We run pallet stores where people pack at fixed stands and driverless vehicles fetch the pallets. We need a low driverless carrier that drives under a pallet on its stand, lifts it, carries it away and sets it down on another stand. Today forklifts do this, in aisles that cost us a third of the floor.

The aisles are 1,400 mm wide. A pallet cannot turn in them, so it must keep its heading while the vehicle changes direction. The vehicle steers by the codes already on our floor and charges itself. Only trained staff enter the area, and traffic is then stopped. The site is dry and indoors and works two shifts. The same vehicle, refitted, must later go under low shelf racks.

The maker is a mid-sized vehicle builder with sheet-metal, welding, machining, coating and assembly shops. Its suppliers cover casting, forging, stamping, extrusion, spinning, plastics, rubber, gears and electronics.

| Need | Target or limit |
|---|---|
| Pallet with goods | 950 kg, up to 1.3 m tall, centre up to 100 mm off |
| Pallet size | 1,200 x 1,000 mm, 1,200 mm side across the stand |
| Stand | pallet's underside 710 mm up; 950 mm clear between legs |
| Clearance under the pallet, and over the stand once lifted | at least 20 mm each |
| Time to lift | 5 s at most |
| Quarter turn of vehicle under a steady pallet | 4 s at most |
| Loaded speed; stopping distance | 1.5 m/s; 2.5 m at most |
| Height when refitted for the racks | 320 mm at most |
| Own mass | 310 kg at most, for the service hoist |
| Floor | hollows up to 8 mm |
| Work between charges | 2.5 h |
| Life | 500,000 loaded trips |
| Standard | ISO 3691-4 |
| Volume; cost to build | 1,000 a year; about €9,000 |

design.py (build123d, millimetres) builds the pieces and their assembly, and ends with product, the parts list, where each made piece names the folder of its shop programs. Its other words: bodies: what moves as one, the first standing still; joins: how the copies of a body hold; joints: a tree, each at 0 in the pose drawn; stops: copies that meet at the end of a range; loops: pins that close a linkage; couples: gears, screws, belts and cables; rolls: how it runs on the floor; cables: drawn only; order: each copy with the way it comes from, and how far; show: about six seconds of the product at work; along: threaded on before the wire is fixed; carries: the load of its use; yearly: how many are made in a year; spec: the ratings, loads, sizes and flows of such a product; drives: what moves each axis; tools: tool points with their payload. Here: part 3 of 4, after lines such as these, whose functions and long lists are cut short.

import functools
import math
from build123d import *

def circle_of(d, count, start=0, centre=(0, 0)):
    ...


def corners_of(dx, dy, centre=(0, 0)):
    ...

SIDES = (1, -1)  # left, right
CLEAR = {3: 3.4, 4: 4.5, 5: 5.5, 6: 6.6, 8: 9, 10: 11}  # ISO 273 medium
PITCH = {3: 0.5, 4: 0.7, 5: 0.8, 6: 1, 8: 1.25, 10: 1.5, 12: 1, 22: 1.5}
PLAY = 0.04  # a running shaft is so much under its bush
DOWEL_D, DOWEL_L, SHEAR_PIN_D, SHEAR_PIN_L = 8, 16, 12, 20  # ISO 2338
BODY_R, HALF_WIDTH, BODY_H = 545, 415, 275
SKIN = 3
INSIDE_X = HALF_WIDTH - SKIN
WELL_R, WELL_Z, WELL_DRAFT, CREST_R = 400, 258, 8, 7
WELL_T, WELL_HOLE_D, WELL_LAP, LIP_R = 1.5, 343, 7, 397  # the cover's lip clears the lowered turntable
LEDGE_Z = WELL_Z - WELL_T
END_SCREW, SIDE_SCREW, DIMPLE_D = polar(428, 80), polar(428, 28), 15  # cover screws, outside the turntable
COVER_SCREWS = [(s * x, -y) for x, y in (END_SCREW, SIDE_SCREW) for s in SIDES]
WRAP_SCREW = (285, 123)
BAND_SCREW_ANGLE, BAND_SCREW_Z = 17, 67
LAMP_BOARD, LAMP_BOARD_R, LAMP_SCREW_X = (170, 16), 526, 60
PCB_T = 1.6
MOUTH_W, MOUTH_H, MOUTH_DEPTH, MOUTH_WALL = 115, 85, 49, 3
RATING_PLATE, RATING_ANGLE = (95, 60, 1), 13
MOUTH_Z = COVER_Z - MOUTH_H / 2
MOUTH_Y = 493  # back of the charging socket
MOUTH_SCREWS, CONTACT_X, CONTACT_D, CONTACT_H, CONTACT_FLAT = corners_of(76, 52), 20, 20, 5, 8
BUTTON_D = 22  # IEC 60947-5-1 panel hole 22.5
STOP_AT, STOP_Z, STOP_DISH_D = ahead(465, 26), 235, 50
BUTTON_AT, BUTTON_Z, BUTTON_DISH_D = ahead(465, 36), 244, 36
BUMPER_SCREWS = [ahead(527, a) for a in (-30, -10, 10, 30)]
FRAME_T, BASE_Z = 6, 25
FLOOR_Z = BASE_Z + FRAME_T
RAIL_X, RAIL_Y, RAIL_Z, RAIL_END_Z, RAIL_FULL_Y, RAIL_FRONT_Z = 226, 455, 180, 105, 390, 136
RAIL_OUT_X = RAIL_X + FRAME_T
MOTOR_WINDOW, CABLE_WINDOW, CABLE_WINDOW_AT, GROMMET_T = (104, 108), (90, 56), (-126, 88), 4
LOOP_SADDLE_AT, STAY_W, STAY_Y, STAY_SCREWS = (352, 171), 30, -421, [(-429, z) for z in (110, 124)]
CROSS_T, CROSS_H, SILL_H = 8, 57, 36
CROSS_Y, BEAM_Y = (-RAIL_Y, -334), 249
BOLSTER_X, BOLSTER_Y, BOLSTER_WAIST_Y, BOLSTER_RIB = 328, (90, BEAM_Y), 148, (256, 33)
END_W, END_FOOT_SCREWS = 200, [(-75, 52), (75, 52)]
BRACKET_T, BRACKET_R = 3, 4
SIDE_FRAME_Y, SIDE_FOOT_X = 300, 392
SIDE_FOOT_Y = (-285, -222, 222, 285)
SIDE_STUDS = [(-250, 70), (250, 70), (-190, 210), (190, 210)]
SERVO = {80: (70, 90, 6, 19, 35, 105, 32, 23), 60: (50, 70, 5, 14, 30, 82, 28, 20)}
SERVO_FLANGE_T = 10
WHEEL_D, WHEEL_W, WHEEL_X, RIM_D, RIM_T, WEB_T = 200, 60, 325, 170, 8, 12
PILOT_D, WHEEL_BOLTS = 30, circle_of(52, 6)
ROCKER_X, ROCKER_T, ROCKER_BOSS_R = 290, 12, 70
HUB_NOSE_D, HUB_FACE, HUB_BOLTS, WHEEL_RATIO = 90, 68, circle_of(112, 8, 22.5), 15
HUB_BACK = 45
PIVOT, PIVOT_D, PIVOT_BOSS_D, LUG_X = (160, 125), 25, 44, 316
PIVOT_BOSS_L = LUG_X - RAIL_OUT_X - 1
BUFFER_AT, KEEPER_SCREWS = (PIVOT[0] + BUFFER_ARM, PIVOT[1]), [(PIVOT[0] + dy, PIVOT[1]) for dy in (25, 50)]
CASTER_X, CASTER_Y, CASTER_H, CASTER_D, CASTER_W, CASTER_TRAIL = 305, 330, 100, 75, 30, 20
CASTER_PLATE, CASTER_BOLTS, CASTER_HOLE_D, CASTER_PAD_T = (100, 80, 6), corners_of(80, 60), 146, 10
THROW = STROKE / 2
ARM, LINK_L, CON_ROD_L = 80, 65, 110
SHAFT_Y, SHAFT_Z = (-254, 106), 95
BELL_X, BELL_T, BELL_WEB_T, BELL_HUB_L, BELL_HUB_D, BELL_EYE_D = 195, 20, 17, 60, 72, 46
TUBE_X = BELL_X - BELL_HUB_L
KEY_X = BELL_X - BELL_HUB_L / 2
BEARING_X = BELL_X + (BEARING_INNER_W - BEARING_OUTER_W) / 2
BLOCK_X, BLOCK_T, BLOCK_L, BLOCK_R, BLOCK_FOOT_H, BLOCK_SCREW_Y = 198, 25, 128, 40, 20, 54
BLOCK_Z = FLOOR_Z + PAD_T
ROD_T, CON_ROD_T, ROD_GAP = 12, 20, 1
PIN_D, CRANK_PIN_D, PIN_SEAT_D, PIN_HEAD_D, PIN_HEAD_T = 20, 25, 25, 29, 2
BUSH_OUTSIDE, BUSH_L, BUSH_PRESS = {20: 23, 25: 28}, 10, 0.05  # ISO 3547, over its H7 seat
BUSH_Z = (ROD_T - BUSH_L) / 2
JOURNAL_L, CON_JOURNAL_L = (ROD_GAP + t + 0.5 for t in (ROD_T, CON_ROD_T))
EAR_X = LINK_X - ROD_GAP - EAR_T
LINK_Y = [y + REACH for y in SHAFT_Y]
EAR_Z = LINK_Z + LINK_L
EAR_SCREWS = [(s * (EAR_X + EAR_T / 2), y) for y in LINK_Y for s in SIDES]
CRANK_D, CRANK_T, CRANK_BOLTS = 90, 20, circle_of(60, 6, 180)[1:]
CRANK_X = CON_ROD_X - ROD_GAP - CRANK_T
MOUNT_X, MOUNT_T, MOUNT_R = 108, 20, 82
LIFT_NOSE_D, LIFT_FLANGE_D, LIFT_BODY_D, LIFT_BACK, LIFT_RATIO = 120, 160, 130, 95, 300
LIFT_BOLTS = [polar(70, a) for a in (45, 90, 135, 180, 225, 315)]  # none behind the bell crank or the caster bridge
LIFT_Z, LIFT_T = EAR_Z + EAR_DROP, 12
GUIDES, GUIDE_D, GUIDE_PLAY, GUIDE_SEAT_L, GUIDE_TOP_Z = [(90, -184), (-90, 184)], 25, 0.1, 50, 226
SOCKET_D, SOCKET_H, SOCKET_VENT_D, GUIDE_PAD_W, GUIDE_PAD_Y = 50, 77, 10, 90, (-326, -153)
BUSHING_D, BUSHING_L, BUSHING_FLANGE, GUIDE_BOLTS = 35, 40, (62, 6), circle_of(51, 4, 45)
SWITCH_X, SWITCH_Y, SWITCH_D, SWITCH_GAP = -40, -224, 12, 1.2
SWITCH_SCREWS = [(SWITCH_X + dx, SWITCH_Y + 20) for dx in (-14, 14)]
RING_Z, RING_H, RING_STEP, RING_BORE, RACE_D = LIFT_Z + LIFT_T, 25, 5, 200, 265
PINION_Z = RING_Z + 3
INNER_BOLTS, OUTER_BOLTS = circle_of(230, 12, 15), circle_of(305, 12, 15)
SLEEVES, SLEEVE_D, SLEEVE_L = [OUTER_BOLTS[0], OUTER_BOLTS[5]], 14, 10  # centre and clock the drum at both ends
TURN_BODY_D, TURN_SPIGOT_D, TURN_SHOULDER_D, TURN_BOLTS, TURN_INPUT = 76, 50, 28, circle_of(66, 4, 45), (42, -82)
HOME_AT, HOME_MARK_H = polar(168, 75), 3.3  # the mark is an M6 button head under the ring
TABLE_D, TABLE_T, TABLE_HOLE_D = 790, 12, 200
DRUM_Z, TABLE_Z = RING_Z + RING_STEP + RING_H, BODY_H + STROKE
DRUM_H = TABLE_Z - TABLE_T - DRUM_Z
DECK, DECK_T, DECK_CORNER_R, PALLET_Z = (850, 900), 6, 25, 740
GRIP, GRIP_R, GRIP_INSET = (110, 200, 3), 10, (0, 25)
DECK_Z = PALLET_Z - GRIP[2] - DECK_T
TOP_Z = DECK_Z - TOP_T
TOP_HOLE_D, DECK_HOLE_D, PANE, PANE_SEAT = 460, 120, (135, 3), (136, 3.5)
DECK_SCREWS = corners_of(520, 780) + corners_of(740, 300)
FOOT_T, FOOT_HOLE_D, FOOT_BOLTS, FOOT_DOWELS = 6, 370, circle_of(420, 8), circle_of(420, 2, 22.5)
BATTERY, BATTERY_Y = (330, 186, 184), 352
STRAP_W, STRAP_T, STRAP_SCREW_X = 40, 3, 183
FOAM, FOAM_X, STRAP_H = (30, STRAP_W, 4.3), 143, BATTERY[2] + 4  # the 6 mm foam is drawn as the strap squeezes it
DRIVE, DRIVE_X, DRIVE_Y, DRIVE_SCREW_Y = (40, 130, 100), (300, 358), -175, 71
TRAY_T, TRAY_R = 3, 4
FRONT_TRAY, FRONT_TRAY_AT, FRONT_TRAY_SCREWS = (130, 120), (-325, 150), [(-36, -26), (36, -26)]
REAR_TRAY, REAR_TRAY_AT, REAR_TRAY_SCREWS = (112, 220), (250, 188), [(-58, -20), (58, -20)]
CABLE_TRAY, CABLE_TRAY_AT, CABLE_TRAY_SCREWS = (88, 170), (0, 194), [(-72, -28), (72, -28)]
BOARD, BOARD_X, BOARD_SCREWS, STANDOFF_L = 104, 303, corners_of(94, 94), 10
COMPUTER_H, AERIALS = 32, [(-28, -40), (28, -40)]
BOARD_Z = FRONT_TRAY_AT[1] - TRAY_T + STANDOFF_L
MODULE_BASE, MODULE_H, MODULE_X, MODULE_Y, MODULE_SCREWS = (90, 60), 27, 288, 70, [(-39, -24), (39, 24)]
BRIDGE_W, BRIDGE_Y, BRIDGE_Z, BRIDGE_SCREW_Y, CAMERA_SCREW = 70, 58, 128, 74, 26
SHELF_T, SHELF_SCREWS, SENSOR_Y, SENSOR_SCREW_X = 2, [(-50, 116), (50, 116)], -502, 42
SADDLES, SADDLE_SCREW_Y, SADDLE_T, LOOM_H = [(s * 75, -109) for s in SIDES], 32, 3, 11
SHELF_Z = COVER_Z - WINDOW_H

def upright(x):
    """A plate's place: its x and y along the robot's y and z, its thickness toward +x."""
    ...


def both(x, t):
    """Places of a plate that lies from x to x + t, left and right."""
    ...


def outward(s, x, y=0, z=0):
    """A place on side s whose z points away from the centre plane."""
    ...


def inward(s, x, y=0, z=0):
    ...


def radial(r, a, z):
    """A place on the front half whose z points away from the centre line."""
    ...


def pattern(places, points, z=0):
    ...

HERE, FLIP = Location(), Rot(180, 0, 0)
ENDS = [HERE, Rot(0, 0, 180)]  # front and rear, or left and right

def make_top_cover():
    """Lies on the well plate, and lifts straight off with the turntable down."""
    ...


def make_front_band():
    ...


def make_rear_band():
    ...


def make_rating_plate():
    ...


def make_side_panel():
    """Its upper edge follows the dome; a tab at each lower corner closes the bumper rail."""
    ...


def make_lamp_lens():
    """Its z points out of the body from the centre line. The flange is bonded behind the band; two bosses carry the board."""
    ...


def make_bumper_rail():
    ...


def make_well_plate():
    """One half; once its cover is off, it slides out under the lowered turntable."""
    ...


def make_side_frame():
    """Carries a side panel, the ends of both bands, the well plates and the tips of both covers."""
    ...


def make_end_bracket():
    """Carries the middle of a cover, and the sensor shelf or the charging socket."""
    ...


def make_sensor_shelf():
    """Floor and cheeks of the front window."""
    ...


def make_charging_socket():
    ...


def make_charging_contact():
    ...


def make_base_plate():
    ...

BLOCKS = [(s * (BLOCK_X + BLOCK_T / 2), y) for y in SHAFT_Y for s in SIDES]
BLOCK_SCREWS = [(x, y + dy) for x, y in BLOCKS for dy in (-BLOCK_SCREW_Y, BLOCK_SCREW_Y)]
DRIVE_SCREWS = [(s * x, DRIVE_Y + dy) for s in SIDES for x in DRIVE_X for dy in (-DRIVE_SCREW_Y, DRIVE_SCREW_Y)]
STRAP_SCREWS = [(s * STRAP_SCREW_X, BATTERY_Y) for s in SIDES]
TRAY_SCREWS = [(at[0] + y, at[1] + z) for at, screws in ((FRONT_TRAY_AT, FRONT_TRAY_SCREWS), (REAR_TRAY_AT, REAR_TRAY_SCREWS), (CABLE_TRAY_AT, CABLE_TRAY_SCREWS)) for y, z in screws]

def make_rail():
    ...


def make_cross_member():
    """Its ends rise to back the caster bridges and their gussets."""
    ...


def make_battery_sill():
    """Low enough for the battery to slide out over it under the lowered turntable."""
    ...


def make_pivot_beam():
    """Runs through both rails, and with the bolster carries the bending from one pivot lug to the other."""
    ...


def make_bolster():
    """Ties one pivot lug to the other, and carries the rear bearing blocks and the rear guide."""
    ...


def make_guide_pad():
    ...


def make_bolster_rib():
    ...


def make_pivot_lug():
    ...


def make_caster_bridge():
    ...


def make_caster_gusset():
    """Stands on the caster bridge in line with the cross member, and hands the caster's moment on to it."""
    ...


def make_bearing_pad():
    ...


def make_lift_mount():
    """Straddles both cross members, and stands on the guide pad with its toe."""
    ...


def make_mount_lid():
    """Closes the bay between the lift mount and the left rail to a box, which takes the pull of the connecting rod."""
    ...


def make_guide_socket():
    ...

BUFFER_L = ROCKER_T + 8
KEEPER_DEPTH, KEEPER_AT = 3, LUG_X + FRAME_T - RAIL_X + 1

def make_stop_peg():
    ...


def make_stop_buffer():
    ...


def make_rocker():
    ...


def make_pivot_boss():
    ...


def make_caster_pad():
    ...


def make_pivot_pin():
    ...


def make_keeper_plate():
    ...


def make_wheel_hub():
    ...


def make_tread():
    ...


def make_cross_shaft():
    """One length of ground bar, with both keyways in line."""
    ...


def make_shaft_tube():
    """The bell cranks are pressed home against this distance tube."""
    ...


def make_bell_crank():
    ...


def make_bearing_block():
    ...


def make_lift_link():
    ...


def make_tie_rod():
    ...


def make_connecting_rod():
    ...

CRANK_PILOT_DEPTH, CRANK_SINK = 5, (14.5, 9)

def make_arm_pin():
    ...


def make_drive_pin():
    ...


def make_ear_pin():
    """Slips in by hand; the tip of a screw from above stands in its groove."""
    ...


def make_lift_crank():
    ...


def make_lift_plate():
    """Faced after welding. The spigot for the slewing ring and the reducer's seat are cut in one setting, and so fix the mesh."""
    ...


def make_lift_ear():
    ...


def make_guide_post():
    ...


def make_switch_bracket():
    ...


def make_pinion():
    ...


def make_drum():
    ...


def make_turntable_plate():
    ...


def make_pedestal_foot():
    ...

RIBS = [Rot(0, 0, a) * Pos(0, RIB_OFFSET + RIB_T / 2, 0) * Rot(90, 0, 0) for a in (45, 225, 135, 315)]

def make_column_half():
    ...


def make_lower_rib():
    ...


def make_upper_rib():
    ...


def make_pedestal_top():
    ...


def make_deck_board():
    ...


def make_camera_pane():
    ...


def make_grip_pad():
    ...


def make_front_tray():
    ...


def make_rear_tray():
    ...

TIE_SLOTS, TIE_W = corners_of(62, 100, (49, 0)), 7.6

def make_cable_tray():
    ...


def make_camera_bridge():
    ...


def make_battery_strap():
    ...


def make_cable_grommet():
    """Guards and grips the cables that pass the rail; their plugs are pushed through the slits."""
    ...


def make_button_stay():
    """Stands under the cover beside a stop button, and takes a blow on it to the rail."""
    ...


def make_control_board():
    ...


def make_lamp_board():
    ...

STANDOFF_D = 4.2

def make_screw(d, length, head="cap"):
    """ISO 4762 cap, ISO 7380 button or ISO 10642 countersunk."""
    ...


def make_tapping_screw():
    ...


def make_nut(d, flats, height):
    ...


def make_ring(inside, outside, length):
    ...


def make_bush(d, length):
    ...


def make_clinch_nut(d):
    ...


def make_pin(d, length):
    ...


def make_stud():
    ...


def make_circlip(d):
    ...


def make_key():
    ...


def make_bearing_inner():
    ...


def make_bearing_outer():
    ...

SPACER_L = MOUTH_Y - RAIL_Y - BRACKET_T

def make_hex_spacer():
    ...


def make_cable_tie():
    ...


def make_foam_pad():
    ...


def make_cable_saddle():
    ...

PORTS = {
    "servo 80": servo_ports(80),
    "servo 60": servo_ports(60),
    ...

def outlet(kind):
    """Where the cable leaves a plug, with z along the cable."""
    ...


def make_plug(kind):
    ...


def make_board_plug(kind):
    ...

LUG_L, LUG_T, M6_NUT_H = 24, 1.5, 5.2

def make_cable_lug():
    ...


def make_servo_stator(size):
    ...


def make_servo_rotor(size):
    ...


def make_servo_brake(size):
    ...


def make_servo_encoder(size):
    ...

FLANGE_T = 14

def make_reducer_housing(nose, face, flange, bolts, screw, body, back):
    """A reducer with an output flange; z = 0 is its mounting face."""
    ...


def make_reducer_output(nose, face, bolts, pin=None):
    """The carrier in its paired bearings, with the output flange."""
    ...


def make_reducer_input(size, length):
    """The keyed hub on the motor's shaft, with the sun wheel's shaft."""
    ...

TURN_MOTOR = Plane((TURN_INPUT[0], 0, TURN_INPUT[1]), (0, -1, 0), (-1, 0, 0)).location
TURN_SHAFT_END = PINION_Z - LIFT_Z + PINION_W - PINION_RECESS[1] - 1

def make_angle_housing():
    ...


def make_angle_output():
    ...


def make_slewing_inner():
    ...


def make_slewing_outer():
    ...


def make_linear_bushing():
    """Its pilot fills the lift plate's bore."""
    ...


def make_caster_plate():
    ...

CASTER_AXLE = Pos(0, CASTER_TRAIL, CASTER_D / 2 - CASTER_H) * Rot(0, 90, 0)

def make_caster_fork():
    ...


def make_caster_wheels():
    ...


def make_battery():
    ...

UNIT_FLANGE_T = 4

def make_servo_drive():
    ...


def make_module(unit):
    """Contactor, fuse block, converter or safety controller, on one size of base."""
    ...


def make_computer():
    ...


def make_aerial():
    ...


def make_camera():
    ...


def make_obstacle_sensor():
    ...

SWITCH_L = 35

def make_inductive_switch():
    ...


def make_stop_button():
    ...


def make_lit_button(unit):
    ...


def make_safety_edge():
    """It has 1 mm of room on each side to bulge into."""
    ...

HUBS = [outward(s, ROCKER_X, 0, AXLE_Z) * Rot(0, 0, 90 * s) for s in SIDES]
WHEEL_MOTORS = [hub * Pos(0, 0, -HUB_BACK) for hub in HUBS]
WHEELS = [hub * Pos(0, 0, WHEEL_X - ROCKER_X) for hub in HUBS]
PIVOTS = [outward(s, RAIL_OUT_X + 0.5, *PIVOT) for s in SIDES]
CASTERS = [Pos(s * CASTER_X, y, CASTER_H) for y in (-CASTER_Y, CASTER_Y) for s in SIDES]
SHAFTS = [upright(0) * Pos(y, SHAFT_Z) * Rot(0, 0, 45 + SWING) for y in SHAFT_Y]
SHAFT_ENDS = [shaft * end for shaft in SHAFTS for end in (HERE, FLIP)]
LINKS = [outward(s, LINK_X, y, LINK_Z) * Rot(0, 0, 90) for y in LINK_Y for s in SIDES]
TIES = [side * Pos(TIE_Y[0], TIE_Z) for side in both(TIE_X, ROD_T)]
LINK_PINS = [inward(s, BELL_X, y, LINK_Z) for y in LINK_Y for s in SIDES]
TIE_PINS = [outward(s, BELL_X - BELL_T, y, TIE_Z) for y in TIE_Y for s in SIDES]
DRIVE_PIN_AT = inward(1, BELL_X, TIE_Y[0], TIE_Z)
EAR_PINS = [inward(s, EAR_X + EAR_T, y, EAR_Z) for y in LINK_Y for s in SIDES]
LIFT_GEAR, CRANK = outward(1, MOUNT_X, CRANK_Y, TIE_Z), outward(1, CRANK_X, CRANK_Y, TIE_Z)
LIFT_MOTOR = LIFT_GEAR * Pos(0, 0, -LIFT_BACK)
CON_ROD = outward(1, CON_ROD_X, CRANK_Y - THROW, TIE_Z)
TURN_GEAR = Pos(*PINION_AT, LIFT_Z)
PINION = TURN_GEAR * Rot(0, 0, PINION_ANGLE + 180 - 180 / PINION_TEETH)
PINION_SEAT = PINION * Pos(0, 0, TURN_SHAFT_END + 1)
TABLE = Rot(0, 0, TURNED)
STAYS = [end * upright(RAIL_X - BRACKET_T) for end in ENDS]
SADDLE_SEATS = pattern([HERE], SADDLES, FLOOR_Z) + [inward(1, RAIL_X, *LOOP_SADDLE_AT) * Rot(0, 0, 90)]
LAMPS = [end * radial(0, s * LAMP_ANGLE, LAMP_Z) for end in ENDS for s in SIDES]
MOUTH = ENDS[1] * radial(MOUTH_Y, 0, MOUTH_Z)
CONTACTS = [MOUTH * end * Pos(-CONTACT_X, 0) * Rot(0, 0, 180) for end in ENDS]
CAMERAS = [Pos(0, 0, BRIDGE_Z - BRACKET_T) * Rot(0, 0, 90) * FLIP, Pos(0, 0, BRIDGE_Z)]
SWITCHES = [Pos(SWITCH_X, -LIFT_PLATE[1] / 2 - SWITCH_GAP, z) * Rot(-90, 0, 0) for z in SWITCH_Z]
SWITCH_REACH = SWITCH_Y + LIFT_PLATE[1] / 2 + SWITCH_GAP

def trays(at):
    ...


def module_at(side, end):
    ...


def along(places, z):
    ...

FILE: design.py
def flipped(places):
    return [place * FLIP for place in places]


def level(points, z):
    return pattern([HERE], points, z)


AT = {
    "Base plate": [Pos(0, 0, BASE_Z)],
    "Rail": both(RAIL_X, FRAME_T),
    "Cross member": [Plane.XZ.offset(-y - CROSS_T).location for y in CROSS_Y],
    "Battery sill": [Plane.XZ.offset(-RAIL_Y).location],
    "Pivot beam": [Plane.XZ.offset(-BEAM_Y - CROSS_T).location],
    "Pivot lug": both(LUG_X, FRAME_T),
    "Caster bridge": [caster * side for caster, side in zip(CASTERS, ENDS)],
    "Caster gusset": [caster * side * Pos(RAIL_OUT_X - CASTER_X, CROSS_T / 2, CASTER_PAD_T) * Rot(90, 0, 0) for caster, side in zip(CASTERS, ENDS)],
    "Bearing pad": level(BLOCKS[:2], FLOOR_Z),
    "Bolster": [Pos(0, 0, FLOOR_Z)],
    "Bolster rib": [Pos(0, BOLSTER_WAIST_Y - 4, BLOCK_Z) * Rot(90, 0, 0)],
    "Shear pin": level(BLOCKS, BLOCK_Z - SHEAR_PIN_L / 2) + [CRANK * Pos(-THROW, 0, -SHEAR_PIN_L / 2)],
    "Lift mount": [upright(MOUNT_X)],
    "Mount lid": [Pos(0, 0, FLOOR_Z + CROSS_H - FRAME_T)],
    "Guide pad": [Pos(0, 0, FLOOR_Z)],
    "Guide socket": level(GUIDES, BLOCK_Z),
    "Guide post": level(GUIDES, BLOCK_Z + SOCKET_H),
    "Rocker": both(ROCKER_X, ROCKER_T),
    "Pivot boss": PIVOTS,
    "Pivot bush": [pivot * Pos(0, 0, z) for pivot in PIVOTS for z in (0, PIVOT_BOSS_L - 20)],
    "Pivot pin": [outward(s, LUG_X + FRAME_T - KEEPER_AT, *PIVOT) for s in SIDES],
    "Keeper plate": both(LUG_X + FRAME_T, BRACKET_T),
    "Keeper screw": [outward(s, LUG_X + FRAME_T + BRACKET_T, *p) for s in SIDES for p in KEEPER_SCREWS],
    "Stop peg": [outward(s, LUG_X + FRAME_T - KEEPER_AT, *BUFFER_AT) for s in SIDES],
    "Stop buffer": [outward(s, ROCKER_X + (ROCKER_T - BUFFER_L) / 2, *BUFFER_AT) for s in SIDES],
    "Caster pad": CASTERS[2:],
    "Caster plate": CASTERS,
    "Caster fork": CASTERS,
    "Caster wheels": [caster * CASTER_AXLE for caster in CASTERS],
    "Caster screw": flipped(pattern(CASTERS, CASTER_BOLTS, -CASTER_PLATE[2])),
    "Wheel reducer housing": HUBS,
    "Wheel reducer carrier": HUBS,
    "Wheel reducer sun": WHEEL_MOTORS,

    "Wheel reducer screw": pattern(HUBS, HUB_BOLTS, ROCKER_T),
    **{f"Wheel motor {part}": WHEEL_MOTORS for part in ("stator", "rotor", "brake", "encoder")},
    "Wheel motor screw": flipped(pattern(WHEEL_MOTORS, circle_of(SERVO[80][1], 4, 45), -SERVO_FLANGE_T)),
    "Wheel hub": WHEELS,
    "Tread": WHEELS,
    "Wheel screw": pattern(HUBS, WHEEL_BOLTS, HUB_FACE + WEB_T),
    "Cross shaft": SHAFTS,
    "Shaft tube": along(SHAFTS, -TUBE_X),
    "Key": along(SHAFT_ENDS, KEY_X),
    "Bell crank": flipped(along(SHAFT_ENDS, BELL_X)),
    "Bearing inner ring": along(SHAFT_ENDS, BELL_X),
    "Bearing outer ring": along(SHAFT_ENDS, BEARING_X),
    "Bearing block": [inward(s, BLOCK_X + BLOCK_T, y, SHAFT_Z) for y in SHAFT_Y for s in SIDES],
    "Block screw": level(BLOCK_SCREWS, BLOCK_Z + BLOCK_FOOT_H),
    "Lift link": LINKS,
    "Link bush": pattern(LINKS, [(0, 0), (LINK_L, 0)], BUSH_Z),
    "Arm pin": LINK_PINS + TIE_PINS[1:],
    "Drive pin": [DRIVE_PIN_AT],
    "Arm circlip": along(LINK_PINS + TIE_PINS, BELL_T + JOURNAL_L + 0.05),
    "Tie rod": TIES,
    "Tie bush": pattern(TIES, [(0, 0), (SHAFT_Y[1] - SHAFT_Y[0], 0)], BUSH_Z),
    "Lift reducer housing": [LIFT_GEAR],
    "Lift reducer carrier": [LIFT_GEAR],
    "Lift reducer sun": [LIFT_MOTOR],
    "Lift reducer screw": pattern([LIFT_GEAR], LIFT_BOLTS, MOUNT_T),
    **{f"Lift motor {part}": [LIFT_MOTOR] for part in ("stator", "rotor", "brake", "encoder")},
    "Lift motor screw": flipped(pattern([LIFT_MOTOR], circle_of(SERVO[80][1], 4, 45), -SERVO_FLANGE_T)),
    "Lift crank": [CRANK],
    "Crank screw": pattern([CRANK], CRANK_BOLTS, CRANK_T - CRANK_SINK[1]),
    "Crank circlip": along([CRANK * Pos(-THROW, 0, CRANK_T), DRIVE_PIN_AT * Pos(0, 0, BELL_T)], CON_JOURNAL_L + 0.05),
    "Connecting rod": [CON_ROD],
    "Big end bush": [CON_ROD],
    "Small end bush": [CON_ROD * Pos(CON_ROD_L, 0)],
    "Lift plate": [Pos(0, 0, LIFT_Z)],
    "Lift ear": [outward(s, EAR_X, y, EAR_Z) for y in LINK_Y for s in SIDES],
    "Ear pin": EAR_PINS,
    "Ear screw": level(EAR_SCREWS, RING_Z),
    "Linear bushing": flipped(level(GUIDES, LIFT_Z)),
    "Bushing screw": flipped(pattern(level(GUIDES, LIFT_Z), GUIDE_BOLTS, -BUSHING_FLANGE[1])),
    "Switch bracket": [HERE],
    "Switch bracket screw": level(SWITCH_SCREWS, FLOOR_Z + BRACKET_T),
    "Inductive switch": SWITCHES + level([HOME_AT], RING_Z + RING_STEP - HOME_MARK_H - SWITCH_GAP),
    "Switch nut": [switch * Pos(0, 0, SWITCH_REACH - z) for switch in SWITCHES for z in (0, BRACKET_T + 4)] + level([HOME_AT], LIFT_Z - 4),
    "Turn reducer housing": [TURN_GEAR],
    "Turn reducer shaft": [PINION],
    "Turn reducer input": [TURN_GEAR * TURN_MOTOR],
    "Turn reducer screw": pattern([TURN_GEAR], TURN_BOLTS, LIFT_T),
    **{f"Turn motor {part}": [TURN_GEAR * TURN_MOTOR] for part in ("stator", "rotor", "brake", "encoder")},
    "Turn motor screw": flipped(pattern([TURN_GEAR * TURN_MOTOR], circle_of(SERVO[60][1], 4, 45), -SERVO_FLANGE_T)),
    "Pinion": along([PINION], PINION_Z - LIFT_Z),
    "Pinion washer": [PINION_SEAT],
    "Pinion screw": along([PINION_SEAT], 3),
    "Slewing inner ring": [Pos(0, 0, RING_Z)],
    "Slewing outer ring": along([TABLE], RING_Z),
    "Slewing ring screw": level(INNER_BOLTS, RING_Z + RING_H),
    "Home mark screw": flipped(pattern([TABLE], [HOME_AT], RING_Z + RING_STEP)),
    "Drum": along([TABLE], DRUM_Z),
    "Dowel sleeve": [place for z in (DRUM_Z, DRUM_Z + DRUM_H) for place in pattern([TABLE], SLEEVES, z - SLEEVE_L / 2)],
    "Turntable plate": along([TABLE], TABLE_Z - TABLE_T),
    "Turntable screw": pattern([TABLE], OUTER_BOLTS, TABLE_Z),
    "Dowel": pattern([TABLE], FOOT_DOWELS, TABLE_Z + FOOT_T - DOWEL_L),
    "Pedestal foot": along([TABLE], TABLE_Z),
    "Pedestal screw": pattern([TABLE], FOOT_BOLTS, TABLE_Z + FOOT_T),
    "Column half": along([TABLE * end for end in ENDS], TABLE_Z),
    "Lower rib": [TABLE * Pos(0, 0, TOP_Z) * rib for rib in RIBS[:2]],
    "Upper rib": [TABLE * Pos(0, 0, TOP_Z) * rib for rib in RIBS[2:]],
    "Pedestal top": along([TABLE], TOP_Z),
    "Deck board": along([TABLE], DECK_Z),
    "Deck screw": pattern([TABLE], DECK_SCREWS, DECK_Z + DECK_T),
    "Camera pane": along([TABLE], DECK_Z + DECK_T - PANE_SEAT[1]),
    "Grip pad": pattern([TABLE], corners_of(*[d - g - 2 * inset for d, g, inset in zip(DECK, GRIP, GRIP_INSET)]), DECK_Z + DECK_T),
    "Camera bridge": [Pos(0, 0, FLOOR_Z)],
    "Bridge screw": pattern(ENDS, [(0, BRIDGE_SCREW_Y)], FLOOR_Z + BRACKET_T),
    "Camera": CAMERAS,
    "Camera screw": pattern(CAMERAS, [(s * CAMERA_SCREW, 0) for s in SIDES], UNIT_FLANGE_T),
    "Battery": [Pos(0, BATTERY_Y, FLOOR_Z)],
    "Battery strap": [Pos(0, BATTERY_Y, FLOOR_Z)],
    "Foam pad": level([(s * FOAM_X, BATTERY_Y) for s in SIDES], FLOOR_Z + STRAP_H),
    "Strap screw": level(STRAP_SCREWS, FLOOR_Z + STRAP_T),
    "Servo drive": [Pos(s * x, DRIVE_Y, FLOOR_Z) * end for s in SIDES for x, end in zip(DRIVE_X, ENDS[::-1])],
    "Drive screw": level(DRIVE_SCREWS, FLOOR_Z + UNIT_FLANGE_T),
    "Front tray": trays(FRONT_TRAY_AT),
    "Rear tray": trays(REAR_TRAY_AT),
    "Cable tray": trays(CABLE_TRAY_AT),
    "Tray screw": [outward(s, RAIL_OUT_X + TRAY_T, *p) for s in SIDES for p in TRAY_SCREWS],
    "Cable tie": pattern(trays(CABLE_TRAY_AT), [((TIE_SLOTS[0][0] + TIE_SLOTS[2][0]) / 2, y) for _, y in TIE_SLOTS[:2]]),
    "Cable saddle": SADDLE_SEATS,
    "Saddle screw": pattern(SADDLE_SEATS, [(0, s * SADDLE_SCREW_Y) for s in SIDES], SADDLE_T),
    "Cable grommet": both(RAIL_X - GROMMET_T, GROMMET_T),
    "Button stay": STAYS,
    "Stay screw": flipped(pattern(STAYS, STAY_SCREWS)),
    "Standoff": pattern([Pos(s * BOARD_X, FRONT_TRAY_AT[0]) for s in SIDES], BOARD_SCREWS, BOARD_Z - STANDOFF_L),
    "Control board": [Pos(BOARD_X, FRONT_TRAY_AT[0], BOARD_Z)],
    "Board screw": pattern([Pos(BOARD_X, FRONT_TRAY_AT[0])], BOARD_SCREWS, BOARD_Z + PCB_T),
    "Navigation computer": [Pos(-BOARD_X, FRONT_TRAY_AT[0], BOARD_Z)],
    "Computer screw": pattern([Pos(-BOARD_X, FRONT_TRAY_AT[0])], BOARD_SCREWS, BOARD_Z + UNIT_FLANGE_T),
    "Aerial": pattern([Pos(-BOARD_X, FRONT_TRAY_AT[0])], AERIALS, BOARD_Z + COMPUTER_H),
    "Converter": module_at(1, 1),
    "Safety controller": module_at(1, -1),
    "Contactor": module_at(-1, 1),
    "Fuse block": module_at(-1, -1),
    "Module screw": pattern([module_at(s, e)[0] for s in SIDES for e in SIDES], MODULE_SCREWS, UNIT_FLANGE_T),
    "Tray nut": flipped(pattern([module_at(s, e)[0] for s in SIDES for e in SIDES], MODULE_SCREWS, -TRAY_T)),
    "End bracket": ENDS,
    "End bracket screw": pattern([end * radial(RAIL_Y + BRACKET_T, 0, 0) for end in ENDS], END_FOOT_SCREWS),
    "Bracket nut": flipped(pattern([radial(RAIL_Y, 0, 0)], SHELF_SCREWS) + pattern([MOUTH], MOUTH_SCREWS, RAIL_Y - MOUTH_Y)),
    "Ledge nut": flipped(pattern(ENDS, COVER_SCREWS[:2], LEDGE_Z - BRACKET_T)),
    "Shelf nut": flipped(level([(s * SENSOR_SCREW_X, SENSOR_Y) for s in SIDES], SHELF_Z - SHELF_T)),
    "Sensor shelf": [HERE],
    "Shelf screw": pattern([radial(RAIL_Y + BRACKET_T + SHELF_T, 0, 0)], SHELF_SCREWS),
    "Obstacle sensor": [Pos(0, SENSOR_Y, SHELF_Z)],
    "Sensor screw": level([(s * SENSOR_SCREW_X, SENSOR_Y) for s in SIDES], SHELF_Z + UNIT_FLANGE_T),
    "Charging socket": [MOUTH],
    "Socket spacer": pattern([MOUTH], MOUTH_SCREWS, -SPACER_L),
    "Socket screw": pattern([MOUTH], MOUTH_SCREWS, MOUTH_WALL),
    "Charging contact": along(CONTACTS, MOUTH_WALL),
    "Cable lug": flipped(along(CONTACTS, -M6_NUT_H)),  # between two nuts, so that no plastic lies in the joint
    "Contact nut": flipped(CONTACTS + along(CONTACTS, -M6_NUT_H - LUG_T)),
    "Bumper rail": ENDS,
    "Bumper screw": pattern(ENDS, BUMPER_SCREWS, FLOOR_Z + SKIN),
    "Safety edge": ENDS,
    "Side frame": ENDS,
    "Side frame screw": pattern(ENDS, [(SIDE_FOOT_X, y) for y in SIDE_FOOT_Y], FLOOR_Z + BRACKET_T),
    "Wrap nut": [side * inward(1, INSIDE_X - BRACKET_T, s * WRAP_SCREW[0], WRAP_SCREW[1]) for side in ENDS for s in SIDES],
    "Cover nut": flipped(pattern(ENDS, [(SIDE_SCREW[0], s * SIDE_SCREW[1]) for s in SIDES], LEDGE_Z - BRACKET_T)),
    "Side panel": ENDS,
    "Panel stud": [side * inward(1, HALF_WIDTH, *p) for side in ENDS for p in SIDE_STUDS],
    "Panel nut": [side * inward(1, INSIDE_X - BRACKET_T, *p) for side in ENDS for p in SIDE_STUDS],
    "Front band": ENDS[:1],
    "Rear band": ENDS[1:],
    "Rating plate": [Rot(0, 0, -RATING_ANGLE) * Pos(0, 0, MOUTH_Z)],
    "Band screw": [end * place for end in ENDS for s in SIDES for place in (radial(BODY_R, s * BAND_SCREW_ANGLE, BAND_SCREW_Z), outward(s, HALF_WIDTH, -WRAP_SCREW[0], WRAP_SCREW[1]))],
    "Lamp lens": LAMPS,
    "Lamp board": along(LAMPS, LAMP_BOARD_R - PCB_T),
    "Lamp screw": flipped(pattern(LAMPS, [(s * LAMP_SCREW_X, 0) for s in SIDES], LAMP_BOARD_R - PCB_T)),
    "Top cover": ENDS,
    "Stop button": pattern(ENDS, [STOP_AT], STOP_Z),
    "Start button": pattern(ENDS[:1], [BUTTON_AT], BUTTON_Z),
    "Main switch": pattern(ENDS[1:], [BUTTON_AT], BUTTON_Z),
    "Button nut": [end * Pos(*at, z - SKIN) * FLIP for end in ENDS for at, z in ((STOP_AT, STOP_Z), (BUTTON_AT, BUTTON_Z))],
    "Well plate": along(ENDS, WELL_Z - WELL_T),
    "Cover screw": pattern(ENDS, COVER_SCREWS, WELL_Z + SKIN),
}

UNITS = {  # name in the harness: its sockets, its piece and copy, and its body
    "left motor": ("servo 80", "Wheel motor stator", 1, "left rocker"),
    "right motor": ("servo 80", "Wheel motor stator", 2, "right rocker"),
    "lift motor": ("servo 80", "Lift motor stator", 1, "frame"),
    "turn motor": ("servo 60", "Turn motor stator", 1, "lift"),
    **{f"{name} drive": ("drive", "Servo drive", k + 1, "frame") for k, name in enumerate(("turn", "left", "lift", "right"))},
    **{unit: (unit, piece, 1, "frame") for unit, piece in (("battery", "Battery"), ("contactor", "Contactor"), ("fuses", "Fuse block"), ("converter", "Converter"), ("safety", "Safety controller"),
                                                           ("computer", "Navigation computer"), ("sensor", "Obstacle sensor"), ("board", "Control board"))},
    **{f"camera {k}": ("camera", "Camera", k, "frame") for k in (1, 2)},
    **{f"stop {k}": ("stop", "Stop button", k, "frame") for k in (1, 2)},
    "start": ("start", "Start button", 1, "frame"),
    "main": ("main", "Main switch", 1, "frame"),
    **{f"lamp {k}": ("lamp", "Lamp board", k, "frame") for k in (1, 2, 3, 4)},
}
PLUGS = {}  # "unit.socket": the plug's copy, its host, its body, and the place where its cable leaves
for unit, (ports, piece, number, body) in UNITS.items():
    for socket, (kind, place) in PORTS[ports].items():
        name, place = f"{kind.title()} plug", AT[piece][number - 1] * place
        AT.setdefault(name, []).append(place)
        PLUGS[f"{unit}.{socket}"] = (f"{name}-{len(AT[name])}", f"{piece}-{number}", body, place * outlet(kind))


def copies(piece, name):
    return [place * piece for place in AT[name]]


if __name__ == "__main__":
    assembly = Compound(children=[
        *copies(make_base_plate(), "Base plate"),  # Base plate
        *copies(make_rail(), "Rail"),  # Rail
        *copies(make_cross_member(), "Cross member"),  # Cross member
        *copies(make_battery_sill(), "Battery sill"),  # Battery sill
        *copies(make_pivot_beam(), "Pivot beam"),  # Pivot beam
        *copies(make_pivot_lug(), "Pivot lug"),  # Pivot lug
        *copies(make_caster_bridge(), "Caster bridge"),  # Caster bridge
        *copies(make_caster_gusset(), "Caster gusset"),  # Caster gusset
        *copies(make_bearing_pad(), "Bearing pad"),  # Bearing pad
        *copies(make_bolster(), "Bolster"),  # Bolster
        *copies(make_bolster_rib(), "Bolster rib"),  # Bolster rib
        *copies(make_lift_mount(), "Lift mount"),  # Lift mount
        *copies(make_mount_lid(), "Mount lid"),  # Mount lid
        *copies(make_guide_pad(), "Guide pad"),  # Guide pad
        *copies(make_guide_socket(), "Guide socket"),  # Guide socket
        *copies(make_pin(SHEAR_PIN_D, SHEAR_PIN_L), "Shear pin"),  # Shear pin
        *copies(make_guide_post(), "Guide post"),  # Guide post
        *copies(make_rocker(), "Rocker"),  # Rocker
        *copies(make_pivot_boss(), "Pivot boss"),  # Pivot boss
        *copies(make_caster_pad(), "Caster pad"),  # Caster pad
        *copies(make_bush(PIVOT_D, 20), "Pivot bush"),  # Pivot bush
        *copies(make_pivot_pin(), "Pivot pin"),  # Pivot pin
        *copies(make_keeper_plate(), "Keeper plate"),  # Keeper plate
        *copies(make_screw(5, 8), "Keeper screw"),  # Keeper screw
        *copies(make_stop_peg(), "Stop peg"),  # Stop peg
        *copies(make_stop_buffer(), "Stop buffer"),  # Stop buffer
        *copies(make_caster_plate(), "Caster plate"),  # Caster plate
        *copies(make_caster_fork(), "Caster fork"),  # Caster fork
        *copies(make_caster_wheels(), "Caster wheels"),  # Caster wheels
        *copies(make_screw(8, 16), "Caster screw"),  # Caster screw
        *copies(make_reducer_housing(HUB_NOSE_D, HUB_FACE, 130, HUB_BOLTS, 6, 90, HUB_BACK), "Wheel reducer housing"),  # Wheel reducer housing
        *copies(make_reducer_output(HUB_NOSE_D, HUB_FACE, WHEEL_BOLTS), "Wheel reducer carrier"),  # Wheel reducer carrier
        *copies(make_reducer_input(80, HUB_BACK + 3), "Wheel reducer sun"),  # Wheel reducer sun
        *copies(make_screw(6, 25), "Wheel reducer screw"),  # Wheel reducer screw
        *copies(make_servo_stator(80), "Wheel motor stator"),  # Wheel motor stator
        *copies(make_servo_rotor(80), "Wheel motor rotor"),  # Wheel motor rotor
        *copies(make_servo_brake(80), "Wheel motor brake"),  # Wheel motor brake
        *copies(make_servo_encoder(80), "Wheel motor encoder"),  # Wheel motor encoder
        *copies(make_screw(6, 20), "Wheel motor screw"),  # Wheel motor screw
        *copies(make_wheel_hub(), "Wheel hub"),  # Wheel hub
        *copies(make_tread(), "Tread"),  # Tread
        *copies(make_screw(8, 25), "Wheel screw"),  # Wheel screw
        *copies(make_cross_shaft(), "Cross shaft"),  # Cross shaft
        *copies(make_shaft_tube(), "Shaft tube"),  # Shaft tube
        *copies(make_key(), "Key"),  # Key
        *copies(make_bell_crank(), "Bell crank"),  # Bell crank
        *copies(make_bearing_inner(), "Bearing inner ring"),  # Bearing inner ring
        *copies(make_bearing_outer(), "Bearing outer ring"),  # Bearing outer ring
        *copies(make_bearing_block(), "Bearing block"),  # Bearing block
        *copies(make_screw(10, 30), "Block screw"),  # Block screw
        *copies(make_lift_link(), "Lift link"),  # Lift link
        *copies(make_bush(PIN_D, BUSH_L), "Link bush"),  # Link bush
        *copies(make_arm_pin(), "Arm pin"),  # Arm pin
        *copies(make_drive_pin(), "Drive pin"),  # Drive pin
        *copies(make_circlip(PIN_D), "Arm circlip"),  # Arm circlip
        *copies(make_tie_rod(), "Tie rod"),  # Tie rod
        *copies(make_bush(PIN_D, BUSH_L), "Tie bush"),  # Tie bush
        *copies(make_reducer_housing(LIFT_NOSE_D, CRANK_X - MOUNT_X, LIFT_FLANGE_D, LIFT_BOLTS, 8, LIFT_BODY_D, LIFT_BACK), "Lift reducer housing"),  # Lift reducer housing
        *copies(make_reducer_output(LIFT_NOSE_D, CRANK_X - MOUNT_X, CRANK_BOLTS, (-THROW, 0)), "Lift reducer carrier"),  # Lift reducer carrier
        *copies(make_reducer_input(80, LIFT_BACK + 3), "Lift reducer sun"),  # Lift reducer sun
        *copies(make_screw(8, 35), "Lift reducer screw"),  # Lift reducer screw
        *copies(make_servo_stator(80), "Lift motor stator"),  # Lift motor stator
        *copies(make_servo_rotor(80), "Lift motor rotor"),  # Lift motor rotor
        *copies(make_servo_brake(80), "Lift motor brake"),  # Lift motor brake
        *copies(make_servo_encoder(80), "Lift motor encoder"),  # Lift motor encoder
        *copies(make_screw(6, 20), "Lift motor screw"),  # Lift motor screw
        *copies(make_lift_crank(), "Lift crank"),  # Lift crank
        *copies(make_screw(8, 25), "Crank screw"),  # Crank screw
        *copies(make_circlip(CRANK_PIN_D), "Crank circlip"),  # Crank circlip
        *copies(make_connecting_rod(), "Connecting rod"),  # Connecting rod
        *copies(make_bush(CRANK_PIN_D, CON_ROD_T), "Big end bush"),  # Big end bush
        *copies(make_bush(CRANK_PIN_D, CON_ROD_T), "Small end bush"),  # Small end bush
        *copies(make_lift_plate(), "Lift plate"),  # Lift plate
        *copies(make_lift_ear(), "Lift ear"),  # Lift ear
        *copies(make_ear_pin(), "Ear pin"),  # Ear pin
        *copies(make_screw(6, 25), "Ear screw"),  # Ear screw
        *copies(make_linear_bushing(), "Linear bushing"),  # Linear bushing
        *copies(make_screw(5, 16), "Bushing screw"),  # Bushing screw
        *copies(make_switch_bracket(), "Switch bracket"),  # Switch bracket
        *copies(make_screw(5, 8), "Switch bracket screw"),  # Switch bracket screw
        *copies(make_inductive_switch(), "Inductive switch"),  # Inductive switch
        *copies(make_nut(SWITCH_D, 17, 4), "Switch nut"),  # Switch nut
        *copies(make_angle_housing(), "Turn reducer housing"),  # Turn reducer housing
        *copies(make_angle_output(), "Turn reducer shaft"),  # Turn reducer shaft
        *copies(make_reducer_input(60, 0), "Turn reducer input"),  # Turn reducer input
        *copies(make_screw(5, 20, "sunk"), "Turn reducer screw"),  # Turn reducer screw
        *copies(make_servo_stator(60), "Turn motor stator"),  # Turn motor stator
        *copies(make_servo_rotor(60), "Turn motor rotor"),  # Turn motor rotor
        *copies(make_servo_brake(60), "Turn motor brake"),  # Turn motor brake
        *copies(make_servo_encoder(60), "Turn motor encoder"),  # Turn motor encoder
        *copies(make_screw(5, 20), "Turn motor screw"),  # Turn motor screw
        *copies(make_pinion(), "Pinion"),  # Pinion
        *copies(make_ring(9, 28, 3), "Pinion washer"),  # Pinion washer
        *copies(make_screw(8, 20, "button"), "Pinion screw"),  # Pinion screw
        *copies(make_slewing_inner(), "Slewing inner ring"),  # Slewing inner ring
        *copies(make_slewing_outer(), "Slewing outer ring"),  # Slewing outer ring
        *copies(make_screw(10, 35), "Slewing ring screw"),  # Slewing ring screw
        *copies(make_screw(6, 8, "button"), "Home mark screw"),  # Home mark screw
        *copies(make_drum(), "Drum"),  # Drum
        *copies(make_ring(CLEAR[10], SLEEVE_D - PLAY, SLEEVE_L), "Dowel sleeve"),  # Dowel sleeve
        *copies(make_turntable_plate(), "Turntable plate"),  # Turntable plate
        *copies(make_screw(10, 100), "Turntable screw"),  # Turntable screw
        *copies(make_pin(DOWEL_D, DOWEL_L), "Dowel"),  # Dowel
        *copies(make_pedestal_foot(), "Pedestal foot"),  # Pedestal foot
        *copies(make_screw(10, 18), "Pedestal screw"),  # Pedestal screw
        *copies(make_column_half(), "Column half"),  # Column half
        *copies(make_lower_rib(), "Lower rib"),  # Lower rib
        *copies(make_upper_rib(), "Upper rib"),  # Upper rib
        *copies(make_pedestal_top(), "Pedestal top"),  # Pedestal top
        *copies(make_deck_board(), "Deck board"),  # Deck board
        *copies(make_screw(4, 10, "sunk"), "Deck screw"),  # Deck screw
        *copies(make_camera_pane(), "Camera pane"),  # Camera pane
        *copies(make_grip_pad(), "Grip pad"),  # Grip pad
        *copies(make_camera_bridge(), "Camera bridge"),  # Camera bridge
        *copies(make_screw(5, 8), "Bridge screw"),  # Bridge screw
        *copies(make_camera(), "Camera"),  # Camera
        *copies(make_screw(3, 8), "Camera screw"),  # Camera screw
        *copies(make_battery(), "Battery"),  # Battery
        *copies(make_battery_strap(), "Battery strap"),  # Battery strap
        *copies(make_foam_pad(), "Foam pad"),  # Foam pad
        *copies(make_screw(5, 8), "Strap screw"),  # Strap screw
        *copies(make_servo_drive(), "Servo drive"),  # Servo drive
        *copies(make_screw(4, 10), "Drive screw"),  # Drive screw
        *copies(make_front_tray(), "Front tray"),  # Front tray
        *copies(make_rear_tray(), "Rear tray"),  # Rear tray
        *copies(make_cable_tray(), "Cable tray"),  # Cable tray
        *copies(make_screw(5, 8), "Tray screw"),  # Tray screw
        *copies(make_cable_tie(), "Cable tie"),  # Cable tie
        *copies(make_cable_saddle(), "Cable saddle"),  # Cable saddle
        *copies(make_screw(4, 8), "Saddle screw"),  # Saddle screw
        *copies(make_cable_grommet(), "Cable grommet"),  # Cable grommet
        *copies(make_button_stay(), "Button stay"),  # Button stay
        *copies(make_screw(5, 8), "Stay screw"),  # Stay screw
        *copies(make_ring(3, STANDOFF_D, STANDOFF_L), "Standoff"),  # Standoff
        *copies(make_control_board(), "Control board"),  # Control board
        *copies(make_screw(3, 8), "Board screw"),  # Board screw
        *copies(make_computer(), "Navigation computer"),  # Navigation computer
        *copies(make_screw(3, 10), "Computer screw"),  # Computer screw
        *copies(make_aerial(), "Aerial"),  # Aerial
        *copies(make_module("converter"), "Converter"),  # Converter
        *copies(make_module("safety"), "Safety controller"),  # Safety controller
        *copies(make_module("contactor"), "Contactor"),  # Contactor
        *copies(make_module("fuses"), "Fuse block"),  # Fuse block
        *copies(make_screw(4, 10), "Module screw"),  # Module screw
        *copies(make_clinch_nut(4), "Tray nut"),  # Tray nut
        *copies(make_end_bracket(), "End bracket"),  # End bracket
        *copies(make_screw(6, 10), "End bracket screw"),  # End bracket screw
        *copies(make_sensor_shelf(), "Sensor shelf"),  # Sensor shelf
        *copies(make_screw(4, 8), "Shelf screw"),  # Shelf screw
        *copies(make_clinch_nut(4), "Bracket nut"),  # Bracket nut
        *copies(make_clinch_nut(4), "Shelf nut"),  # Shelf nut
        *copies(make_clinch_nut(5), "Ledge nut"),  # Ledge nut
        *copies(make_obstacle_sensor(), "Obstacle sensor"),  # Obstacle sensor
        *copies(make_screw(4, 8), "Sensor screw"),  # Sensor screw
        *copies(make_charging_socket(), "Charging socket"),  # Charging socket
        *copies(make_hex_spacer(), "Socket spacer"),  # Socket spacer
        *copies(make_screw(4, 10, "button"), "Socket screw"),  # Socket screw
        *copies(make_charging_contact(), "Charging contact"),  # Charging contact
        *copies(make_cable_lug(), "Cable lug"),  # Cable lug
        *copies(make_nut(6, 10, M6_NUT_H), "Contact nut"),  # Contact nut
        *copies(make_bumper_rail(), "Bumper rail"),  # Bumper rail
        *copies(make_screw(4, 8), "Bumper screw"),  # Bumper screw
        *copies(make_safety_edge(), "Safety edge"),  # Safety edge
        *copies(make_side_frame(), "Side frame"),  # Side frame
        *copies(make_screw(5, 8), "Side frame screw"),  # Side frame screw
        *copies(make_clinch_nut(4), "Wrap nut"),  # Wrap nut
        *copies(make_clinch_nut(5), "Cover nut"),  # Cover nut
        *copies(make_side_panel(), "Side panel"),  # Side panel

        *copies(make_stud(), "Panel stud"),  # Panel stud
        *copies(make_nut(4, 7, 3.2), "Panel nut"),  # Panel nut
        *copies(make_front_band(), "Front band"),  # Front band
        *copies(make_rear_band(), "Rear band"),  # Rear band
        *copies(make_rating_plate(), "Rating plate"),  # Rating plate
        *copies(make_screw(4, 10, "button"), "Band screw"),  # Band screw
        *copies(make_lamp_lens(), "Lamp lens"),  # Lamp lens
        *copies(make_lamp_board(), "Lamp board"),  # Lamp board
        *copies(make_tapping_screw(), "Lamp screw"),  # Lamp screw
        *copies(make_top_cover(), "Top cover"),  # Top cover
        *copies(make_stop_button(), "Stop button"),  # Stop button
        *copies(make_lit_button("start"), "Start button"),  # Start button
        *copies(make_lit_button("main"), "Main switch"),  # Main switch
        *copies(make_nut(BUTTON_D, 27, 4), "Button nut"),  # Button nut
        *copies(make_well_plate(), "Well plate"),  # Well plate
        *copies(make_screw(5, 12, "button"), "Cover screw"),  # Cover screw
        *copies(make_plug("plus"), "Plus plug"),  # Plus plug
        *copies(make_plug("minus"), "Minus plug"),  # Minus plug
        *copies(make_plug("motor"), "Motor plug"),  # Motor plug
        *copies(make_plug("power"), "Power plug"),  # Power plug
        *copies(make_plug("charge"), "Charge plug"),  # Charge plug
        *copies(make_plug("logic"), "Logic plug"),  # Logic plug
        *copies(make_plug("supply"), "Supply plug"),  # Supply plug
        *copies(make_plug("bus"), "Bus plug"),  # Bus plug
        *copies(make_plug("safety"), "Safety plug"),  # Safety plug
        *copies(make_plug("encoder"), "Encoder plug"),  # Encoder plug
        *copies(make_plug("signal"), "Signal plug"),  # Signal plug
        *copies(make_board_plug("feed"), "Feed plug"),  # Feed plug
        *copies(make_board_plug("proximity"), "Proximity plug"),  # Proximity plug
        *copies(make_board_plug("board"), "Board plug"),  # Board plug
        *copies(make_board_plug("input"), "Input plug"),  # Input plug
        *copies(make_board_plug("fieldbus"), "Fieldbus plug"),  # Fieldbus plug
        *copies(make_board_plug("serial"), "Serial plug"),  # Serial plug
    ])


# ---------------------------------------------------------------- Pieces

def made(folder, material, finish, **words):
    return {"folder": folder, "material": material, "finish": finish, **words}


def bought(name, grams=None, finish=None, **words):
    return {"bought": name, **({"grams": grams} if grams else {}), **({"finish": finish} if finish else {}), **words}


def point(place, z=0):
    return [round(v, 4) for v in (place * Pos(0, 0, z)).position]


def heading(place, length=1):
    return [round(v * length, 6) for v in Plane(place).z_dir]


def tapped(d, places, depth):
    return [{"male": False, "d": d, "pitch": PITCH[d], "from": point(place), "to": point(place, -depth)} for place in places]


def threaded(d, z0, z1):
    return [{"male": True, "d": d, "pitch": PITCH[d], "from": [0, 0, z0], "to": [0, 0, z1]}]


def motor_threads(size, place):
    _, bolts, screw, *_ = SERVO[size]
    return tapped(screw, flipped(pattern([place], circle_of(bolts, 4, 45))), 2 * screw + 2)


S235, S355, CASE_STEEL, SHEET = "mild steel S235", "structural steel S355", "case-hardening steel 16MnCr5", "aluminium 5052-H32"
SILVER, BAND_GREY, PEDESTAL_GREY, FRAME_GREY, BLACK = "#b9bbbc paint", "#55585b paint", "#7d807e paint", "#3a3d42 paint", "black paint"
SERVO_750 = "brushless servo motor 48 V 750 W, 2.39 Nm, 7.2 Nm peak, 3000 rpm, 80 mm flange, with brake and encoder"
SERVO_400 = "brushless servo motor 48 V 400 W, 1.27 Nm, 3.8 Nm peak, 3000 rpm, 60 mm flange, with brake and encoder"
WHEEL_REDUCER = "planetary wheel-hub reducer 15:1, two stages, size 90, 100 Nm, sealed taper bearings for 6.5 kN"
LIFT_REDUCER = "cycloidal reducer with planetary input stage 300:1, 500 Nm, 1000 Nm peak, flange output on paired angular bearings for 15 kN and 1600 Nm of tilt"
TURN_REDUCER = "right-angle planetary reducer 25:1, size 75, keyed 22 mm shaft, 70 Nm, 110 Nm peak, 3.5 kN radial"
SLEWING_RING = "sealed four-point ball slewing ring 200 x 366 x 30, external gear module 3, 120 teeth"
CASTER = "twin-wheel AGV swivel caster 2 x 75 x 30, hard polyurethane on steel, 600 kg at 4 km/h, 480 kg at 8 km/h"
ROD_BUSH = "PTFE-lined wrapped bush ISO 3547 20x23x10"
WIDE_BUSH = "PTFE-lined wrapped bush ISO 3547 25x28x20"
SHAFT_BEARING = "spherical plain bearing GE 40 UK-2RS 40x62x28, PTFE-lined"  # aligns itself on the welded frame

PIECES = {
    "Base plate": made("base_plate", S355, FRAME_GREY),
    "Rail": made("rail", S355, FRAME_GREY),
    "Cross member": made("cross_member", S355, FRAME_GREY),
    "Battery sill": made("battery_sill", S355, FRAME_GREY),
    "Pivot beam": made("pivot_beam", S355, FRAME_GREY),
    "Pivot lug": made("pivot_lug", S355, FRAME_GREY),
    "Caster bridge": made("caster_bridge", S355, FRAME_GREY),
    "Caster gusset": made("caster_gusset", S355, FRAME_GREY),
    "Bearing pad": made("bearing_pad", S355, FRAME_GREY),
    "Bolster": made("bolster", S355, FRAME_GREY),
    "Bolster rib": made("bolster_rib", S355, FRAME_GREY),
    "Lift mount": made("lift_mount", S355, FRAME_GREY),
    "Mount lid": made("mount_lid", S355, FRAME_GREY),
    "Guide pad": made("guide_pad", S355, FRAME_GREY),
    "Guide socket": made("guide_socket", S355, FRAME_GREY),
    "Shear pin": bought("ISO2338 12x20"),
    "Guide post": made("guide_post", CASE_STEEL, "steel"),
    "Rocker": made("rocker", S355, FRAME_GREY),
    "Pivot boss": made("pivot_boss", S355, FRAME_GREY),
    "Caster pad": made("caster_pad", S355, FRAME_GREY),
    "Pivot bush": bought(WIDE_BUSH, 19, "bronze"),
    "Pivot pin": made("pivot_pin", CASE_STEEL, "steel"),
    "Keeper plate": made("keeper_plate", S235, "zinc steel"),
    "Keeper screw": bought("ISO4762 M5x8"),
    "Stop peg": made("stop_peg", "free-cutting steel 11SMnPb30", "zinc steel"),
    "Stop buffer": made("stop_buffer", "rubber NR", "black rubber"),
    "Caster plate": bought(CASTER, 450, "zinc steel"),
    "Caster fork": bought(CASTER, 750, "zinc steel"),
    "Caster wheels": bought(CASTER, 1100, "black rubber"),
    "Caster screw": bought("ISO4762 M8x16"),
    "Wheel reducer housing": bought(WHEEL_REDUCER, 2300, "aluminium", threads=tapped(6, level(HUB_BOLTS, 0), FLANGE_T) + motor_threads(80, Pos(0, 0, -HUB_BACK))),
    "Wheel reducer carrier": bought(WHEEL_REDUCER, 1600, "steel", threads=tapped(8, level(WHEEL_BOLTS, HUB_FACE), 16)),
    "Wheel reducer sun": bought(WHEEL_REDUCER, 150, "steel"),
    "Wheel reducer screw": bought("ISO4762 M6x25"),
    "Wheel motor stator": bought(SERVO_750, 1900, BLACK),
    "Wheel motor rotor": bought(SERVO_750, 650, "steel"),
    "Wheel motor brake": bought(SERVO_750, 550, "dark grey paint"),
    "Wheel motor encoder": bought(SERVO_750, 100, "black plastic"),
    "Wheel motor screw": bought("ISO4762 M6x20"),
    "Wheel hub": made("wheel_hub", "aluminium A356", "aluminium"),
    "Tread": made("tread", "rubber PU", "black rubber"),  # polyurethane of 92 Shore A
    "Wheel screw": bought("ISO4762 M8x25"),
    "Cross shaft": made("cross_shaft", "alloy steel 42CrMo4", "blackened steel"),
    "Shaft tube": made("shaft_tube", S355, "blackened steel"),
    "Key": bought("parallel key DIN 6885 A 12x8x56", 40, "steel"),
    "Bell crank": made("bell_crank", "alloy steel 42CrMo4", "blackened steel"),
    "Bearing inner ring": bought(SHAFT_BEARING, 160, "steel"),
    "Bearing outer ring": bought(SHAFT_BEARING, 160, "steel"),
    "Bearing block": made("bearing_block", S355, "blackened steel"),
    "Block screw": bought("ISO4762 M10x30"),
    "Lift link": made("lift_link", S355, "blackened steel"),
    "Link bush": bought(ROD_BUSH, 8, "bronze"),
    "Arm pin": made("arm_pin", CASE_STEEL, "steel"),
    "Drive pin": made("drive_pin", CASE_STEEL, "steel"),
    "Arm circlip": bought("retaining clip DIN 471 20x1.2", 2, "blackened steel", material="spring steel", flexible=True),  # circlips are sprung open with pliers
    "Tie rod": made("tie_rod", S355, "blackened steel"),
    "Tie bush": bought(ROD_BUSH, 8, "bronze"),
    "Lift reducer housing": bought(LIFT_REDUCER, 6500, "steel", threads=tapped(8, level(LIFT_BOLTS, 0), FLANGE_T) + motor_threads(80, Pos(0, 0, -LIFT_BACK))),
    "Lift reducer carrier": bought(LIFT_REDUCER, 2200, "steel", threads=tapped(8, level(CRANK_BOLTS, CRANK_X - MOUNT_X), 16)),
    "Lift reducer sun": bought(LIFT_REDUCER, 250, "steel"),
    "Lift reducer screw": bought("ISO4762 M8x35"),
    "Lift motor stator": bought(SERVO_750, 1900, BLACK),
    "Lift motor rotor": bought(SERVO_750, 650, "steel"),
    "Lift motor brake": bought(SERVO_750, 550, "dark grey paint"),
    "Lift motor encoder": bought(SERVO_750, 100, "black plastic"),
    "Lift motor screw": bought("ISO4762 M6x20"),
    "Lift crank": made("lift_crank", "alloy steel 42CrMo4", "blackened steel"),
    "Crank screw": bought("ISO4762 M8x25"),
    "Crank circlip": bought("retaining clip DIN 471 25x1.2", 2, "blackened steel", material="spring steel", flexible=True),
    "Connecting rod": made("connecting_rod", S355, "blackened steel"),
    "Big end bush": bought(WIDE_BUSH, 19, "bronze"),
    "Small end bush": bought(WIDE_BUSH, 19, "bronze"),
    "Lift plate": made("lift_plate", S355, FRAME_GREY, threads=tapped(SWITCH_D, level([HOME_AT], LIFT_T), LIFT_T)),
    "Lift ear": made("lift_ear", S355, FRAME_GREY),
    "Ear pin": made("ear_pin", CASE_STEEL, "steel"),
    "Ear screw": bought("ISO4762 M6x25"),
    "Linear bushing": bought("flanged self-lubricating bronze guide bush 25x35x40, 25 kN", 260, "bronze"),
    "Bushing screw": bought("ISO4762 M5x16"),
    "Switch bracket": made("switch_bracket", SHEET, "aluminium"),
    "Switch bracket screw": bought("ISO4762 M5x8"),
    "Inductive switch": bought("inductive proximity sensor M12x1, PNP, 24 V, flush, 2 mm", 25, "nickel", threads=threaded(12, 0, 3 - SWITCH_L)),
    "Switch nut": bought("sensor lock nut M12x1", 4, "nickel", threads=tapped(12, [Pos(0, 0, 4)], 4)),
    "Turn reducer housing": bought(TURN_REDUCER, 1700, "aluminium", threads=tapped(5, level(TURN_BOLTS, 0), 11) + motor_threads(60, TURN_MOTOR)),
    "Turn reducer shaft": bought(TURN_REDUCER, 750, "steel", threads=tapped(8, [Pos(0, 0, TURN_SHAFT_END)], 19)),
    "Turn reducer input": bought(TURN_REDUCER, 80, "steel"),
    "Turn reducer screw": bought("ISO10642 M5x20"),
    "Turn motor stator": bought(SERVO_400, 950, BLACK),
    "Turn motor rotor": bought(SERVO_400, 300, "steel"),
    "Turn motor brake": bought(SERVO_400, 300, "dark grey paint"),
    "Turn motor encoder": bought(SERVO_400, 80, "black plastic"),
    "Turn motor screw": bought("ISO4762 M5x20"),
    "Pinion": made("pinion", CASE_STEEL, "steel"),
    "Pinion washer": bought("washer ISO 7094 9x28x3", 13, "zinc steel"),
    "Pinion screw": bought("ISO7380 M8x20"),
    "Slewing inner ring": bought(SLEWING_RING, 4500, "steel"),
    "Slewing outer ring": bought(SLEWING_RING, 8200, "steel", threads=tapped(10, level(OUTER_BOLTS, RING_STEP + RING_H), 21) + tapped(6, flipped(level([HOME_AT], RING_STEP)), 10)),
    "Slewing ring screw": bought("ISO4762 M10x35"),
    "Home mark screw": bought("ISO7380 M6x8"),
    "Drum": made("drum", "aluminium A356", BLACK),
    "Dowel sleeve": bought("hollow dowel 14 x 11 x 10", 5, "steel"),
    "Turntable plate": made("turntable_plate", "aluminium 6061-T6", PEDESTAL_GREY),
    "Turntable screw": bought("ISO4762 M10x100"),
    "Dowel": bought("ISO2338 8x16"),
    "Pedestal foot": made("pedestal_foot", S235, PEDESTAL_GREY),
    "Pedestal screw": bought("ISO4762 M10x18"),
    "Column half": made("column_half", S235, PEDESTAL_GREY),
    "Lower rib": made("lower_rib", S355, PEDESTAL_GREY),
    "Upper rib": made("upper_rib", S355, PEDESTAL_GREY),
    "Pedestal top": made("pedestal_top", S235, PEDESTAL_GREY),
    "Deck board": made("deck_board", "phenolic laminate", "#c4562e plastic"),
    "Deck screw": bought("ISO10642 M4x10"),
    "Camera pane": bought("toughened glass disc 135 x 3, anti-reflective", 107, "clear", material="glass"),
    "Grip pad": made("grip_pad", "rubber NR", "black rubber"),
    "Camera bridge": made("camera_bridge", S235, "zinc steel"),
    "Bridge screw": bought("ISO4762 M5x8"),
    "Camera": bought("code-reading camera with lens and ring light, USB, 5 V 2 W", 110, "black plastic"),
    "Camera screw": bought("ISO4762 M3x8"),
    "Battery": bought("LiFePO4 battery pack 51.2 V 39 Ah, with protection board (BMS), thermistor, isolating contactor and 125 A fuse, 160 A for 10 s", 16000, "#2d5fa0 paint"),
    "Battery strap": made("battery_strap", S235, "zinc steel"),
    "Foam pad": bought("self-adhesive firm EPDM foam pad 30 x 40 x 6", 3, "black rubber", material="foam"),
    "Strap screw": bought("ISO4762 M5x8"),
    "Servo drive": bought("servo drive 48 V, 20 A rated, 60 A peak, CANopen, with 24 V logic input, two-channel safe torque off (STO), safe brake output, and brake chopper with its resistor", 550, BLACK),
    "Drive screw": bought("ISO4762 M4x10"),
    "Front tray": made("front_tray", SHEET, "aluminium"),
    "Rear tray": made("rear_tray", SHEET, "aluminium"),
    "Cable tray": made("cable_tray", SHEET, "aluminium"),
    "Tray screw": bought("ISO4762 M5x8"),
    "Cable tie": bought("cable tie PA66 7.6 x 200", 3, "white plastic", flexible=True),
    "Cable saddle": bought("cable saddle PA66, 48 x 11", 3, "white plastic"),
    "Saddle screw": bought("ISO4762 M4x8"),
    "Cable grommet": made("cable_grommet", "rubber EPDM", "black rubber"),
    "Button stay": made("button_stay", S235, "zinc steel"),
    "Stay screw": bought("ISO4762 M5x8"),
    "Standoff": bought("STANDOFF M3x10"),
    "Control board": made("control_board", "FR4", "green plastic"),
    "Board screw": bought("ISO4762 M3x8"),
    "Navigation computer": bought("fanless navigation computer 24 V 15 W, with Wi-Fi radio and inertial unit", 450, "aluminium", threads=tapped(6, level(AERIALS, COMPUTER_H), 8)),
    "Computer screw": bought("ISO4762 M3x10"),
    "Aerial": bought("stub aerial 2.4/5 GHz", 8, "black plastic", threads=threaded(6, 0, -6)),
    "Converter": bought("DC/DC converter 48 V to 24 V 100 W, fused outputs", 250, "aluminium"),
    "Safety controller": bought("two-channel safety controller 24 V, for stop buttons, safety edges, field sensor and two-hand control, with reset input, contactor monitoring, delayed STO outputs and an unswitched 24 V output", 180, "yellow plastic"),
    "Contactor": bought("DC contactor 200 A, coil 24 V, with mirror contact and precharge", 400, "black plastic"),
    "Fuse block": bought("fuse block 58 V 150 A with negative bus, three fuses 30 A and one 20 A", 200, "dark grey plastic"),
    "Module screw": bought("ISO4762 M4x10"),
    "Tray nut": bought("CLINCH M4"),
